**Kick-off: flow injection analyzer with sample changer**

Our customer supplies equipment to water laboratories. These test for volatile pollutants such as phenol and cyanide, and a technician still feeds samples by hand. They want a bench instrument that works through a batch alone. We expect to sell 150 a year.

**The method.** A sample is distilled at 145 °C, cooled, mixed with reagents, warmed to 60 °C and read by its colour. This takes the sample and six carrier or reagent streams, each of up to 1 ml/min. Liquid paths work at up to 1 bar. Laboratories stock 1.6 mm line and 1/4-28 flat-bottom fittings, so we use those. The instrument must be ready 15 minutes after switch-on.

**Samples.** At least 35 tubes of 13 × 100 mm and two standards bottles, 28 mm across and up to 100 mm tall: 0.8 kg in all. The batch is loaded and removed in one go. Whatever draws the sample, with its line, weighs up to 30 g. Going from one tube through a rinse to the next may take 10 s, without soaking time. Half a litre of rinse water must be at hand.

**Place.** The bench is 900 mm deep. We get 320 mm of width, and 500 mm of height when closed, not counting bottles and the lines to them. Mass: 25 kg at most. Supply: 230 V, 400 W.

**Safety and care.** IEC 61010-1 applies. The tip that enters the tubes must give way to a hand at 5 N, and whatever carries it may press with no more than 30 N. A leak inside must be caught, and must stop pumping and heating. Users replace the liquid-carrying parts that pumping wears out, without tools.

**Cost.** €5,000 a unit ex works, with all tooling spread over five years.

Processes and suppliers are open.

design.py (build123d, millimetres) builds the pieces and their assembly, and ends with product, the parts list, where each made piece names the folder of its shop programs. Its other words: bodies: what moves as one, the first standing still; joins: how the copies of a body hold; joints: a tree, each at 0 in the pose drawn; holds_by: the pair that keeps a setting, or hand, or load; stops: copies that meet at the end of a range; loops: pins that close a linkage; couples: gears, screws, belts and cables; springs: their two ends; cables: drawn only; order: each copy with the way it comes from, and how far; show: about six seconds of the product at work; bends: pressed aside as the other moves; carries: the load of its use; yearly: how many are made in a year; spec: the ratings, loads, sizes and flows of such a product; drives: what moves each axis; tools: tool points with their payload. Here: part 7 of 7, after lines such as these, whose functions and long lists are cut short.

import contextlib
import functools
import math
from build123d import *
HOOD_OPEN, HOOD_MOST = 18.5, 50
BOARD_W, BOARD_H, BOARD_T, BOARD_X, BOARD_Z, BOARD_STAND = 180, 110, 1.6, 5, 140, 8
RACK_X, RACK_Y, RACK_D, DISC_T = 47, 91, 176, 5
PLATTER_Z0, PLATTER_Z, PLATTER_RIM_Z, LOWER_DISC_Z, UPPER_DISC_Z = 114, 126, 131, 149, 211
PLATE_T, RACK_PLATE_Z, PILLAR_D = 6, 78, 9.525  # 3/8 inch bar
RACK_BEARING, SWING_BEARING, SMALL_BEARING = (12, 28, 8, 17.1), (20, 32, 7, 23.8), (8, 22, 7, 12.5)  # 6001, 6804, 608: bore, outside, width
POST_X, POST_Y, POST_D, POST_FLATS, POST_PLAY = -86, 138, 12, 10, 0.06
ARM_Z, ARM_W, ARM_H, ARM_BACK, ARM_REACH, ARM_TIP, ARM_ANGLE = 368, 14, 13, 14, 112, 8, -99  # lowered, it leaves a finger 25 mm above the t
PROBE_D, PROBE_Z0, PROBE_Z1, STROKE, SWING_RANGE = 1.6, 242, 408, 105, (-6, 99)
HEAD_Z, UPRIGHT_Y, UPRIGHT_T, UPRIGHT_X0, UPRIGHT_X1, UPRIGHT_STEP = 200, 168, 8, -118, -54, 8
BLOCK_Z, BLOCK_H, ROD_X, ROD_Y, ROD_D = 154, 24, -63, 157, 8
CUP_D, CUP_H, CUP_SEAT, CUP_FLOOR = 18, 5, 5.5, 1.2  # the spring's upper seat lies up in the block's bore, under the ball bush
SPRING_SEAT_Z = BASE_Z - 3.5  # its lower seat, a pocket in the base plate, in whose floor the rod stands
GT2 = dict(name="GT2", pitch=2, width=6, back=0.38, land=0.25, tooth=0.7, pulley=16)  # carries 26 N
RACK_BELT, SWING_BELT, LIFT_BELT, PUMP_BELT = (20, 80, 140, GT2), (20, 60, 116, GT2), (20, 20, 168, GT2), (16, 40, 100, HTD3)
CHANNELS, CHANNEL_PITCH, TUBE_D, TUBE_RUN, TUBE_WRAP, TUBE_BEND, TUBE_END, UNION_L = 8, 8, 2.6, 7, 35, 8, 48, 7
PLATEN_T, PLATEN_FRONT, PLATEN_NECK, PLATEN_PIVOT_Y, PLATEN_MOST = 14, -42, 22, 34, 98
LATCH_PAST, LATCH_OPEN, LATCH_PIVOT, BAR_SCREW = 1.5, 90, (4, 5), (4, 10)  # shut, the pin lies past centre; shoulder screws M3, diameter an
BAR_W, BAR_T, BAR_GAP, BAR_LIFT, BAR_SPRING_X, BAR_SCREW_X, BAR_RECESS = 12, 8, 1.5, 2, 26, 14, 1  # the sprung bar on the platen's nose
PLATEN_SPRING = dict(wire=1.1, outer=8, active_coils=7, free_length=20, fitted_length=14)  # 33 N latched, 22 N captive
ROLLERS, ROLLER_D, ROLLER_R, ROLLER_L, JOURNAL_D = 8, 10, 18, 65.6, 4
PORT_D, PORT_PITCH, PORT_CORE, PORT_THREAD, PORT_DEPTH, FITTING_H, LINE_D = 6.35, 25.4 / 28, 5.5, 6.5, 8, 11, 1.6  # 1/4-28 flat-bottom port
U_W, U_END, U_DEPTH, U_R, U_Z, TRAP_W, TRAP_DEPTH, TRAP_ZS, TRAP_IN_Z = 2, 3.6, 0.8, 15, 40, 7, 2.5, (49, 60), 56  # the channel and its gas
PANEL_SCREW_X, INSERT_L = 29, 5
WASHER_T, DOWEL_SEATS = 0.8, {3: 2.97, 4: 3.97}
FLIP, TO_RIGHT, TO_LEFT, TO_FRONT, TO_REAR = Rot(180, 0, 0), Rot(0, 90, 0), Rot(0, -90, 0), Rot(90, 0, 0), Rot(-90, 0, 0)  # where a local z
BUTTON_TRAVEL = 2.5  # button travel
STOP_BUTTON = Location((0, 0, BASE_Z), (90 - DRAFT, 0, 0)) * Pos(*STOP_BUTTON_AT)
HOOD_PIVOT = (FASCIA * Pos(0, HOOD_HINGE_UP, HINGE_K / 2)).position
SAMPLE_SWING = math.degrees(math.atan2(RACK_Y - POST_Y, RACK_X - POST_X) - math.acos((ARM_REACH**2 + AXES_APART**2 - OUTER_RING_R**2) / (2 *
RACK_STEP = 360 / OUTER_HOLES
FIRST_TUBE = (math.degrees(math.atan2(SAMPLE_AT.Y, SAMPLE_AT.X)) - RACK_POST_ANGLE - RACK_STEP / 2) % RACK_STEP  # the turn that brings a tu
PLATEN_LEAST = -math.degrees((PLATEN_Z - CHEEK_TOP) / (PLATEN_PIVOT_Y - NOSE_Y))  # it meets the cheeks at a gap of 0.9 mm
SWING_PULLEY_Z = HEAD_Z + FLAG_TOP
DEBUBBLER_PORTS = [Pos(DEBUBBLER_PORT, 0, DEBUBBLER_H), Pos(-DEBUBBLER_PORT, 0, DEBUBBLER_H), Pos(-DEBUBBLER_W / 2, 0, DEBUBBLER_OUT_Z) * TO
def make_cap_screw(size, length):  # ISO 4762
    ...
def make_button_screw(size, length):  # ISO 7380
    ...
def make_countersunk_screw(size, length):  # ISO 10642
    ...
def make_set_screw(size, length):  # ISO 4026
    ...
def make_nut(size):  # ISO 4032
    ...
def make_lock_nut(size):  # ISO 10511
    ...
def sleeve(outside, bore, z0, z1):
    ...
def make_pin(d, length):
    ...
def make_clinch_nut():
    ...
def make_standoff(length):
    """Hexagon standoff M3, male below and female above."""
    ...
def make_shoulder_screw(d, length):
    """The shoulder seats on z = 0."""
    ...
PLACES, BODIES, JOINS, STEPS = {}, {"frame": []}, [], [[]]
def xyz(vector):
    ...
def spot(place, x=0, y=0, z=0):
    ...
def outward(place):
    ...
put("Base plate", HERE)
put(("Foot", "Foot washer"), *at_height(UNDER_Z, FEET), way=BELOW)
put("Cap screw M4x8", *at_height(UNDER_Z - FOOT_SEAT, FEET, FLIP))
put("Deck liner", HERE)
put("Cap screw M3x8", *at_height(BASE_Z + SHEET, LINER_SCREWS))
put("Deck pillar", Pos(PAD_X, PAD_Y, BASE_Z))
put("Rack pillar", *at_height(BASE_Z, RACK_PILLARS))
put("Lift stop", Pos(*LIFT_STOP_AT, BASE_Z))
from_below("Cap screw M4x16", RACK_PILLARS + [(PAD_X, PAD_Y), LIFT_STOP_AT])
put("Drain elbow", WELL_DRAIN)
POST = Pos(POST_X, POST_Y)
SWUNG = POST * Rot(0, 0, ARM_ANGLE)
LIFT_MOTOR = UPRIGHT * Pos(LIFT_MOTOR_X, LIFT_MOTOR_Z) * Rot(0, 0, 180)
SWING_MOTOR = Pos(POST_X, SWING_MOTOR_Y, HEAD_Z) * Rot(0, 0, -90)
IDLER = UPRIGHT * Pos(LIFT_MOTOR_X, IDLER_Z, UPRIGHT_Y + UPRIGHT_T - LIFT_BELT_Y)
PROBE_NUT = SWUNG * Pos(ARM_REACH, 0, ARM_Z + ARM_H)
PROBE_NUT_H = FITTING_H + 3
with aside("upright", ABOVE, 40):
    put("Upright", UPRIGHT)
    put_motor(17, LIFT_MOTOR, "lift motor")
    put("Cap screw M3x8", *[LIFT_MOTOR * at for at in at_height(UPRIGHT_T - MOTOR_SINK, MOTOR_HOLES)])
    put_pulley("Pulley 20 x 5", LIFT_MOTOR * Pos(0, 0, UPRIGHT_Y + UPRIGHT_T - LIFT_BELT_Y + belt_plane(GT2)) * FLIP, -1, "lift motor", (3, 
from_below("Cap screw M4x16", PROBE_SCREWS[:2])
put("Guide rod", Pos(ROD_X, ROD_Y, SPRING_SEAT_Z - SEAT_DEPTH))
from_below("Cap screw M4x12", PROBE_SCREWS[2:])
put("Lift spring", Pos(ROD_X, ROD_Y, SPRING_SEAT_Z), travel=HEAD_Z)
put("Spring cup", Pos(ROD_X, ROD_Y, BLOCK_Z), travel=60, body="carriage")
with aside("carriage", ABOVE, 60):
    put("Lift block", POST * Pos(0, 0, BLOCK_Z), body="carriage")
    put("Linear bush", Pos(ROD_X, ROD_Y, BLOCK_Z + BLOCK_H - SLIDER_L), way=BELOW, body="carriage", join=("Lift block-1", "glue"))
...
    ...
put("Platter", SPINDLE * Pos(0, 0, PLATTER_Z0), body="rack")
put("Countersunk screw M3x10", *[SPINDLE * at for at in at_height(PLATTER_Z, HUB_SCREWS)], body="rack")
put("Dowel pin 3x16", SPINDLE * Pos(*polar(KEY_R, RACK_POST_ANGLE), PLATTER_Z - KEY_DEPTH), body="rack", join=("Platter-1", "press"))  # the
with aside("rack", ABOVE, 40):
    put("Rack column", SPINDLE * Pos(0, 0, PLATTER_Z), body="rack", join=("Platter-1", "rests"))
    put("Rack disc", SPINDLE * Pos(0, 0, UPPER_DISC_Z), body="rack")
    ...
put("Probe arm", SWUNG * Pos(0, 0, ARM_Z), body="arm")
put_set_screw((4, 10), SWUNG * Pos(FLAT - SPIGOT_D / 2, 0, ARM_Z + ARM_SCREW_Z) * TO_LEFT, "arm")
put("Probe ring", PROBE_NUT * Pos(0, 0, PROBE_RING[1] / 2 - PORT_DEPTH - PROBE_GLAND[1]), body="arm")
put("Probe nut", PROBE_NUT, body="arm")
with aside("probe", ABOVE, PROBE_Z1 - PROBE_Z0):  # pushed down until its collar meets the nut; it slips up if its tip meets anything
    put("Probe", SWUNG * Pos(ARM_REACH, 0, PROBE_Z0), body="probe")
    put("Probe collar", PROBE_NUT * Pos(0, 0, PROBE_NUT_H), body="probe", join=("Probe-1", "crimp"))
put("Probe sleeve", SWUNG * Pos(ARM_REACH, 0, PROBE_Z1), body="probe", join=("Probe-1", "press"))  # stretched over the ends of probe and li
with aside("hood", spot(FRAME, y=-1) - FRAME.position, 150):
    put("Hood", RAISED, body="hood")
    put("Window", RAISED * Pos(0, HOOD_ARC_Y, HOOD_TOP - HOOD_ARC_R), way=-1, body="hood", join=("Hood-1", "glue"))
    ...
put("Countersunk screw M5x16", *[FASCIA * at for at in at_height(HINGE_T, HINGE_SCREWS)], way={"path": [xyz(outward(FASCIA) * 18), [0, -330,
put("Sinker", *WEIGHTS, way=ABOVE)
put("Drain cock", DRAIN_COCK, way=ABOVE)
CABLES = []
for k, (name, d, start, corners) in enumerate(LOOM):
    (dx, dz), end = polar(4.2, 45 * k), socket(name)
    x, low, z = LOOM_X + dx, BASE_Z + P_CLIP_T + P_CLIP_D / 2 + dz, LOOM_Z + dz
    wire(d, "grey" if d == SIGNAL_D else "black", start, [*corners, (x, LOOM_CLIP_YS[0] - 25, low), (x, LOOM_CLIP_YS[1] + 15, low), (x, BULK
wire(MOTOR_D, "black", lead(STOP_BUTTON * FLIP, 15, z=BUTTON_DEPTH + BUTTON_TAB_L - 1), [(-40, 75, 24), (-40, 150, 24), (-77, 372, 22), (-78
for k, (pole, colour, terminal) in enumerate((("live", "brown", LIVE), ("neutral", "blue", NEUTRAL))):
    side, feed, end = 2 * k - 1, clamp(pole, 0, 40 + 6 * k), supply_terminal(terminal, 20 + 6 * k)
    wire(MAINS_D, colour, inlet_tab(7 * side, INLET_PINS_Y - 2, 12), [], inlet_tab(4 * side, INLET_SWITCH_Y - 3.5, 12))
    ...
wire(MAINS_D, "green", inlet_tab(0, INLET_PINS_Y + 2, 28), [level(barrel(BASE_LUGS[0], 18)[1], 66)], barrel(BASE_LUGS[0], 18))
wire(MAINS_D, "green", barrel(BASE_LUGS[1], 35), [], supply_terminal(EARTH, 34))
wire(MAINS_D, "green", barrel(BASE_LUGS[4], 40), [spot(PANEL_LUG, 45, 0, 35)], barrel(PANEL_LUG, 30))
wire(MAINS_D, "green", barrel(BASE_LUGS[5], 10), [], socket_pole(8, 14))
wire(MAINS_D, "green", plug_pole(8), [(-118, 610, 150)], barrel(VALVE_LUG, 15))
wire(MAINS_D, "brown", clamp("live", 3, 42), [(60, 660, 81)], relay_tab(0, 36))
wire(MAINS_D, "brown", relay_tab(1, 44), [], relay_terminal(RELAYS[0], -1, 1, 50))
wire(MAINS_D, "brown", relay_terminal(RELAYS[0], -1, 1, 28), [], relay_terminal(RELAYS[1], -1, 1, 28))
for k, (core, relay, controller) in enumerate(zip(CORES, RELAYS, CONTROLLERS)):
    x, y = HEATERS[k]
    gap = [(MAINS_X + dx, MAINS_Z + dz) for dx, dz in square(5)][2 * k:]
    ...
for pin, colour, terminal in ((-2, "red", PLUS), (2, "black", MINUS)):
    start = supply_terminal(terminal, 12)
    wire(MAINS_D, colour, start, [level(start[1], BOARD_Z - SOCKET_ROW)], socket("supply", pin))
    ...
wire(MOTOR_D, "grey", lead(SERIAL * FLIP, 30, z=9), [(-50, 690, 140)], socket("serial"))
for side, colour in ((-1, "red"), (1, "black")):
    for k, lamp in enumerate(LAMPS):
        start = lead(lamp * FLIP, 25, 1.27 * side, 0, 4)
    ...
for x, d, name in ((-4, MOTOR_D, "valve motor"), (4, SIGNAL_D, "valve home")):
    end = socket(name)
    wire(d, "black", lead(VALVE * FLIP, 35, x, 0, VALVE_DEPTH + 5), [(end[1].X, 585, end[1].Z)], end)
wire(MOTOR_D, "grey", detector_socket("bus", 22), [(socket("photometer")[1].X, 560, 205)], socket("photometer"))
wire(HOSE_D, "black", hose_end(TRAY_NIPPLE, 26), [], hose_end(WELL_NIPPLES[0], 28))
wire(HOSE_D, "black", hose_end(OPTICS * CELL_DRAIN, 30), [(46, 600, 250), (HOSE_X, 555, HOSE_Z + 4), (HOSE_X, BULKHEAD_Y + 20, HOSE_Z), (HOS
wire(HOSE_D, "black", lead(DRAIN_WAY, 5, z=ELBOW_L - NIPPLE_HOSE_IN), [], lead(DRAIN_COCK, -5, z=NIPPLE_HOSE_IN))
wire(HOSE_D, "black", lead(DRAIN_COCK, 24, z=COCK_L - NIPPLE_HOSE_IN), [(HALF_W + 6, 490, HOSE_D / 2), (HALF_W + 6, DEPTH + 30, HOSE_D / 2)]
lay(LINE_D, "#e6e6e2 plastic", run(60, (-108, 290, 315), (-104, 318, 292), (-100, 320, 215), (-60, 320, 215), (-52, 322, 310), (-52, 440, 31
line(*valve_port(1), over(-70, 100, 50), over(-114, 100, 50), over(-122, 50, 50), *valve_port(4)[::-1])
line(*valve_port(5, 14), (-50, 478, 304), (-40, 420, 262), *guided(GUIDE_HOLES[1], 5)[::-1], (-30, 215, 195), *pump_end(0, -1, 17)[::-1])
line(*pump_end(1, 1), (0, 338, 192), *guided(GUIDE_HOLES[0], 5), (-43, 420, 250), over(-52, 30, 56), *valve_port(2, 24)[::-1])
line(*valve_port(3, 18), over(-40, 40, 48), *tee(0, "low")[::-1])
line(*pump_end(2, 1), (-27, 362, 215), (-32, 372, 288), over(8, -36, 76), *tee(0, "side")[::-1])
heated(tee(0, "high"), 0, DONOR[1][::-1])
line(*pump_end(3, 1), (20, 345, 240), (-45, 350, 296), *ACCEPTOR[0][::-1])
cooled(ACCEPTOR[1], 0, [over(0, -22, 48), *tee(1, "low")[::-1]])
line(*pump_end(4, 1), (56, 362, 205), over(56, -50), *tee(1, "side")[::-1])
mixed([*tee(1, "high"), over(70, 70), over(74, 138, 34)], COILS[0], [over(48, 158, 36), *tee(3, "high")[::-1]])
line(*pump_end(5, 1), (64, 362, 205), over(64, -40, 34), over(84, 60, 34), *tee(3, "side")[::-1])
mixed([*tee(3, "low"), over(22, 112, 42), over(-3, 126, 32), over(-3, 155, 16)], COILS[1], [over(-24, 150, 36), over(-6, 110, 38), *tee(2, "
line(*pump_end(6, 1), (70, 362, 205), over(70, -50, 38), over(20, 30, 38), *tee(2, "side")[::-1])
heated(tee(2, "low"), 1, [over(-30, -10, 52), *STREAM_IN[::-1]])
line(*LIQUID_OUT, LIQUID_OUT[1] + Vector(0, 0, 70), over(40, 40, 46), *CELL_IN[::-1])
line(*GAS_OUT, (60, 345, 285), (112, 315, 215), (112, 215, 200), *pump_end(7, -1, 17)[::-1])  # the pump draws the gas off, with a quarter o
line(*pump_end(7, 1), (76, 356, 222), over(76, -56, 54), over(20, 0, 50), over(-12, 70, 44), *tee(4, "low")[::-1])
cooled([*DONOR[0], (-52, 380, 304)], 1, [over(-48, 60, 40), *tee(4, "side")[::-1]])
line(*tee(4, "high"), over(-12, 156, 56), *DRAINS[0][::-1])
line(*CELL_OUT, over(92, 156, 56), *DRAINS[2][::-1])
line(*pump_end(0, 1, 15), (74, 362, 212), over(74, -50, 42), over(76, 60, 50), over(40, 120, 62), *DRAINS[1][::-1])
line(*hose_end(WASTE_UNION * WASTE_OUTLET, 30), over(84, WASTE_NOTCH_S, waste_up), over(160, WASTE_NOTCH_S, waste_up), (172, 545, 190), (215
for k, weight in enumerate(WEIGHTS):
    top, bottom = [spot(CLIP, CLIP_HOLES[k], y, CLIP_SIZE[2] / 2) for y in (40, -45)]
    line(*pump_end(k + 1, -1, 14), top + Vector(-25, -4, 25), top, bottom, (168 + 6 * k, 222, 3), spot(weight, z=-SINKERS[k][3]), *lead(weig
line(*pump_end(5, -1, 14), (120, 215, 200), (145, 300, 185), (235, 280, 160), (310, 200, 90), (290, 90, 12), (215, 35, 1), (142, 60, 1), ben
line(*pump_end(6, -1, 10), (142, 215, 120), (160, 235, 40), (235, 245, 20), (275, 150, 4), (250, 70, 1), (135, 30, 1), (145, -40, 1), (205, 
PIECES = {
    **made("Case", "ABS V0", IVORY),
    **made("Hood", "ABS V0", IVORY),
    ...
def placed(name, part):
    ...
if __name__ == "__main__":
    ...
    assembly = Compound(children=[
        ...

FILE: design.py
        *placed("Shoulder screw 4x5", make_shoulder_screw(*LATCH_PIVOT)),  # Shoulder screw 4x5
        *placed("Shoulder screw 4x10", make_shoulder_screw(*BAR_SCREW)),  # Shoulder screw 4x10
        *placed("Jack post", make_standoff(5)),  # Jack post
        *placed("Standoff M3x8", make_standoff(8)),  # Standoff M3x8
        *placed("Standoff M3x15", make_standoff(15)),  # Standoff M3x15
        *placed("Cap screw M3x6", make_cap_screw(3, 6)),  # Cap screw M3x6
        *placed("Cap screw M3x8", make_cap_screw(3, 8)),  # Cap screw M3x8
        *placed("Cap screw M3x10", make_cap_screw(3, 10)),  # Cap screw M3x10
        *placed("Cap screw M3x14", make_cap_screw(3, 14)),  # Cap screw M3x14
        *placed("Cap screw M3x18", make_cap_screw(3, 18)),  # Cap screw M3x18
        *placed("Cap screw M3x20", make_cap_screw(3, 20)),  # Cap screw M3x20
        *placed("Cap screw M4x8", make_cap_screw(4, 8)),  # Cap screw M4x8
        *placed("Cap screw M4x10", make_cap_screw(4, 10)),  # Cap screw M4x10
        *placed("Cap screw M4x12", make_cap_screw(4, 12)),  # Cap screw M4x12
        *placed("Cap screw M4x16", make_cap_screw(4, 16)),  # Cap screw M4x16
        *placed("Cap screw M4x25", make_cap_screw(4, 25)),  # Cap screw M4x25
        *placed("Cap screw M4x55", make_cap_screw(4, 55)),  # Cap screw M4x55
        *placed("Cap screw M5x25", make_cap_screw(5, 25)),  # Cap screw M5x25
        *placed("Cap screw M6x30", make_cap_screw(6, 30)),  # Cap screw M6x30
        *placed("Button screw M3x6", make_button_screw(3, 6)),  # Button screw M3x6
        *placed("Button screw M3x8", make_button_screw(3, 8)),  # Button screw M3x8
        *placed("Button screw M3x10", make_button_screw(3, 10)),  # Button screw M3x10
        *placed("Button screw M3x12", make_button_screw(3, 12)),  # Button screw M3x12
        *placed("Button screw M4x6", make_button_screw(4, 6)),  # Button screw M4x6
        *placed("Button screw M4x8", make_button_screw(4, 8)),  # Button screw M4x8
        *placed("Button screw M4x10", make_button_screw(4, 10)),  # Button screw M4x10
        *placed("Button screw M4x12", make_button_screw(4, 12)),  # Button screw M4x12
        *placed("Button screw M4x14", make_button_screw(4, 14)),  # Button screw M4x14
        *placed("Button screw M5x12", make_button_screw(5, 12)),  # Button screw M5x12
        *placed("Countersunk screw M3x8", make_countersunk_screw(3, 8)),  # Countersunk screw M3x8
        *placed("Countersunk screw M3x10", make_countersunk_screw(3, 10)),  # Countersunk screw M3x10
        *placed("Countersunk screw M3x16", make_countersunk_screw(3, 16)),  # Countersunk screw M3x16
        *placed("Countersunk screw M4x12", make_countersunk_screw(4, 12)),  # Countersunk screw M4x12
        *placed("Countersunk screw M4x40", make_countersunk_screw(4, 40)),  # Countersunk screw M4x40
        *placed("Countersunk screw M5x16", make_countersunk_screw(5, 16)),  # Countersunk screw M5x16
        *placed("Set screw M3x4", make_set_screw(3, 4)),  # Set screw M3x4
        *placed("Set screw M3x5", make_set_screw(3, 5)),  # Set screw M3x5
        *placed("Set screw M3x6", make_set_screw(3, 6)),  # Set screw M3x6
        *placed("Set screw M4x4", make_set_screw(4, 4)),  # Set screw M4x4
        *placed("Set screw M4x6", make_set_screw(4, 6)),  # Set screw M4x6
        *placed("Set screw M4x8", make_set_screw(4, 8)),  # Set screw M4x8
        *placed("Set screw M4x10", make_set_screw(4, 10)),  # Set screw M4x10
        *placed("Lock nut M4", make_lock_nut(4)),  # Lock nut M4
        *placed("Lock nut M5", make_lock_nut(5)),  # Lock nut M5
        *placed("Nut M3", make_nut(3)),  # Nut M3
        *placed("Nut M4", make_nut(4)),  # Nut M4
        *placed("Toothed washer", sleeve(8, 4.3, 0, WASHER_T)),  # Toothed washer
        *placed("Washer M4", sleeve(9, 4.3, 0, WASHER_T)),  # Washer M4
        *placed("Dowel pin 3x10", make_pin(3, 10)),  # Dowel pin 3x10
        *placed("Dowel pin 3x16", make_pin(3, 16)),  # Dowel pin 3x16
        *placed("Dowel pin 3x50", make_pin(3, 50)),  # Dowel pin 3x50
        *placed("Dowel pin 4x12", make_pin(4, 12)),  # Dowel pin 4x12
        *placed("Dowel pin 4x20", make_pin(4, 20)),  # Dowel pin 4x20
        *placed("Insert M3", sleeve(4, 3, -4, 0)),  # Insert M3
        *placed("Stop insert", sleeve(4, 3, -INSERT_L, 0)),  # Stop insert
        *placed("Insert M4x6", sleeve(5, 4, -6, 0)),  # Insert M4x6
        *placed("Clinch nut M4", make_clinch_nut()),  # Clinch nut M4
        *placed("Board standoff", sleeve(4.2, 3, 0, BOARD_STAND)),  # Board standoff
    ])


def hinge(name, on, place, *limits, **more):
    return {"name": name, "type": "hinge", "on": on, "moves": name, "at": xyz(place.position), "axis": xyz(outward(place)), **({"range": list(limits)} if limits else {}), **more}


def belted(follower, joint, wheels, copy, ratio):
    return {"follows": follower, "drive": joint, "between": wheels, "belt": copy, "ratio": ratio}


UNLATCHED = dict.fromkeys(LATCHES, LATCH_OPEN)
product = {
    "name": "Flow injection analyzer with sample changer",
    "yearly": 150,
    "pieces": PIECES,
    "bodies": BODIES,
    "joins": JOINS,
    "joints": [
        hinge("rack", "frame", SPINDLE * Pos(0, 0, RACK_PLATE_Z)),
        {**hinge("swing", "frame", POST * Pos(0, 0, HEAD_Z), *SWING_RANGE), "moves": "sleeve"},
        {"name": "lift", "type": "slide", "on": "sleeve", "moves": "arm", "at": [POST_X, POST_Y, SWING_PULLEY_Z], "axis": [0, 0, 1], "range": [-STROKE, 0]},
        {"name": "carriage", "type": "slide", "on": "frame", "moves": "carriage", "at": [ROD_X, ROD_Y, BLOCK_Z + BLOCK_H / 2], "axis": [0, 0, 1], "range": [-STROKE, 0]},
        {**hinge("pump", "frame", AXLE * FLIP), "moves": "rotor"},  # the rollers run along the bed from the front to the rear
        hinge("valve", "frame", VALVE, 0, 60),
        hinge("rack motor", "frame", RACK_MOTOR),
        hinge("swing motor", "frame", SWING_MOTOR),
        hinge("lift motor", "frame", LIFT_MOTOR),
        hinge("idler", "frame", IDLER),
        hinge("pump motor", "frame", PUMP_MOTOR * FLIP),
        *[hinge(f"roller {k + 1}", "rotor", AXLE * Pos(at)) for k, at in enumerate(ROLLER_SPOTS)],
        *[hinge(name, "frame", place, 0, LATCH_OPEN, holds_by=[f"Dowel pin 4x20-{k + 2}", f"Platen latch-{k}"]) for k, (name, place) in enumerate(LATCHES.items(), 1)],
        hinge("platen", "frame", PLATEN_PIVOT, PLATEN_LEAST, PLATEN_MOST, after=UNLATCHED, holds_by="hand"),
        {**hinge("pressure bar", "platen", BAR, -BAR_GAP, BAR_LIFT, after=UNLATCHED), "type": "slide"},
        {**hinge("probe", "arm", PROBE_NUT, 0, ARM_Z + ARM_H + PROBE_NUT_H - PROBE_Z0, holds_by=["Probe ring-1", "Probe-1"], comes_out=True), "type": "slide"},
        {**hinge("run button", "frame", BUTTON, -BUTTON_TRAVEL, 0), "type": "slide", "holds_by": ["Run button-1", "Run button cap-1"]},
        {**hinge("stop button", "frame", STOP_BUTTON, -BUTTON_TRAVEL, 0), "type": "slide", "holds_by": ["Stop button-1", "Stop button cap-1"]},
        hinge("hood", "frame", Pos(HOOD_PIVOT) * TO_LEFT, -HOOD_OPEN, HOOD_MOST - HOOD_OPEN, holds_by=["Hinge pin-1", "Hinge moving leaf-1"]),
    ],
    "loops": [{"between": ["carriage", "arm"], "at": [POST_X, POST_Y, BLOCK_Z + SMALL_BEARING[2] / 2], "axis": [0, 0, 1]}],
    "couples": [
        belted("rack motor", "rack", ["Pulley 20 x 5-3", "Pulley 80 x 12-1"], "Rack belt-1", RACK_BELT[1] / RACK_BELT[0]),
        belted("swing motor", "swing", ["Pulley 20 x 5-2", "Pulley 60 x 20-1"], "Swing belt-1", SWING_BELT[1] / SWING_BELT[0]),
        belted("lift motor", "carriage", ["Pulley 20 x 5-1", "Belt clamp-1"], "Lift belt-1", 360 / (LIFT_BELT[0] * GT2["pitch"])),  # the clamp grips a straight run, and is no wheel
        belted("idler", "lift motor", ["Idler wheel-1", "Pulley 20 x 5-1"], "Lift belt-1", 1),
        belted("pump motor", "pump", ["Pulley 16 x 6-1", "Pulley 40 x 8-1"], "Pump belt-1", PUMP_BELT[1] / PUMP_BELT[0]),
    ],
    "springs": [
        {"copy": "Lift spring-1", "from": ["frame", [ROD_X, ROD_Y, SPRING_SEAT_Z]], "to": ["carriage", [ROD_X, ROD_Y, BLOCK_Z + CUP_SEAT]]},
        *[{"copy": f"Platen spring-{k}", "from": ["platen", xyz(place.position)], "to": ["pressure bar", xyz(spot(place, z=PLATEN_SPRING["fitted_length"]))]} for k, place in enumerate(SPRING_SEATS, 1)],
    ],
    "bends": [[f"Pump tube-{tube + 1}", f"Pump roller-{roller + 1}"] for tube in range(CHANNELS) for roller in range(ROLLERS)],
    "stops": [
        {"joint": "lift", "at": 0, "between": ["Lift block-1", "Stop collar-1"]},
        {"joint": "lift", "at": -STROKE, "between": ["Lift block-1", "Lift stop-1"]},
        {"joint": "probe", "at": 0, "between": ["Probe collar-1", "Probe nut-1"]},
        {"joint": "pressure bar", "at": BAR_LIFT, "between": ["Pressure bar-1", "Shoulder screw 4x10-1"]},
        *[{"joint": name, "at": 0, "between": [f"Platen latch-{k}", f"Dowel pin 4x20-{k + 2}"]} for k, name in enumerate(LATCHES, 1)],
        *[{"joint": name, "at": LATCH_OPEN, "between": [f"Platen latch-{k}", "Tube comb-1"]} for k, name in enumerate(LATCHES, 1)],
        {"joint": "hood", "at": -HOOD_OPEN, "between": ["Hood-1", "Case-1"]},
        {"joint": "hood", "at": HOOD_MOST - HOOD_OPEN, "between": ["Hood frame-1", "Hinge strip-1"]},
    ],
    # Rated: half of a motor's holding torque at most, and within its belt's working pull. Peak: what 1.5 A of sine current gives,
    # 0.21 N m in the small motors and 0.85 in the pump's. The lift's driver is set to 0.7 A, so that on its pulley's radius of 6.4 mm
    # it stalls at 15 N; the probe passes on only the 1 N at which it slips in its O-ring.
    "drives": [
        {"joint": "rack", "by": ["Motor 17 stator-3", "Motor 17 shaft-3"], "rated": 0.5, "peak": 0.84, "speed": 60},
        {"joint": "swing", "by": ["Motor 17 stator-2", "Motor 17 shaft-2"], "rated": 0.38, "peak": 0.63, "speed": 120},
        {"joint": "lift", "by": ["Motor 17 stator-1", "Motor 17 shaft-1"], "rated": 12, "peak": 15, "speed": 100},
        {"joint": "pump", "by": ["Motor 23 stator-1", "Motor 23 shaft-1"], "rated": 1.2, "peak": 2.1, "speed": 360},
        {"joint": "valve", "by": ["Valve drive-1", "Valve rotor-1"], "rated": 0.6, "peak": 0.6, "speed": 240},
    ],
    "tools": [{"on": "Probe-1", "at": xyz(spot(SWUNG, ARM_REACH, 0, PROBE_Z0)), "payload_kg": 0.03}, {"on": "Rack floor-1", "at": [RACK_X, RACK_Y, PLATTER_Z + DISC_T], "payload_kg": 0.8}],

    # 230 V, from the inlet through its T4A fuse and two-pole switch to the distribution block: the 24 V supply, two controllers (5 W each, through the
    #   case's plug), and a 150 W and a 100 W heater behind the heater relay, each in series with its solid state relay and its cut-out, which stays open once tripped.
    #   Each controller reads a Pt100 and gives its solid state relay 12 V, through the same plug. The first heater distils at 145 C (cut-out 180 C),
    #   the second warms the colour reaction to 60 C (cut-out 80 C).
    #   Earth goes from the inlet to a stud on the base plate, and from studs of their own there to the supply, the rear panel, each heater and,
    #   through the case's plug, the valve's can.
    # 24 V 6.5 A, from the supply to the main board (4 A fuse): fan 0.08 A, and the 5 V converter.
    # 24 V for the drives, behind run button and stop button in series, each of which cuts them all: five chopper drivers on the main board, each with a four-core cable to
    #   its motor, set to 1.5 A peak (the lift's to 0.7 A, the valve's to 1 A), 2.5 A from the rail in all; and the heater relay's coil (0.04 A, two wires), which the board
    #   also drops, as it stops the pump, on a leak or a lost host link.
    # 5 V 1 A, on the main board: controller, three home switches, the valve's switch and the leak sensor (three cores each), three status lamps,
    #   RS-232 to the serial socket.
    "cables": CABLES,
    "carries": [{"on": ["Rack floor-1"], "newtons": 8}],
    "order": STEPS[0],
    "show": [
        {"move": {"rack": FIRST_TUBE + 3 * RACK_STEP, "swing": SAMPLE_SWING}, "seconds": 1.2},
        {"move": {"lift": -STROKE}, "seconds": 1.1},
        {"move": {"pump": 360}, "seconds": 1.2, "steady": True},
        {"move": {"valve": 60, "pump": 450}, "seconds": 0.3},
        {"move": {"lift": 0, "pump": 720}, "seconds": 1.1},
        {"move": {"swing": 0, "rack": FIRST_TUBE + 6 * RACK_STEP, "pump": 1080}, "seconds": 1.1},
        {"move": {"lift": -STROKE, "valve": 0, "pump": 1440}, "seconds": 1.1},
    ],
    "spec": {
        "grams": 18000,
        "volts": 230,
        "watts": 400,
        "hot": {"Cartridge heater-1": 145, "Low cartridge heater-1": 60},
        "flows": [{"of": "water", "bar": 1, "in": xyz(spot(DEBUBBLER * DEBUBBLER_PORTS[0], z=-PORT_DEPTH - 1)), "out": xyz(spot(DEBUBBLER * DEBUBBLER_PORTS[2], z=-PORT_DEPTH - 1)), "bore": U_DEPTH}],
    },
}
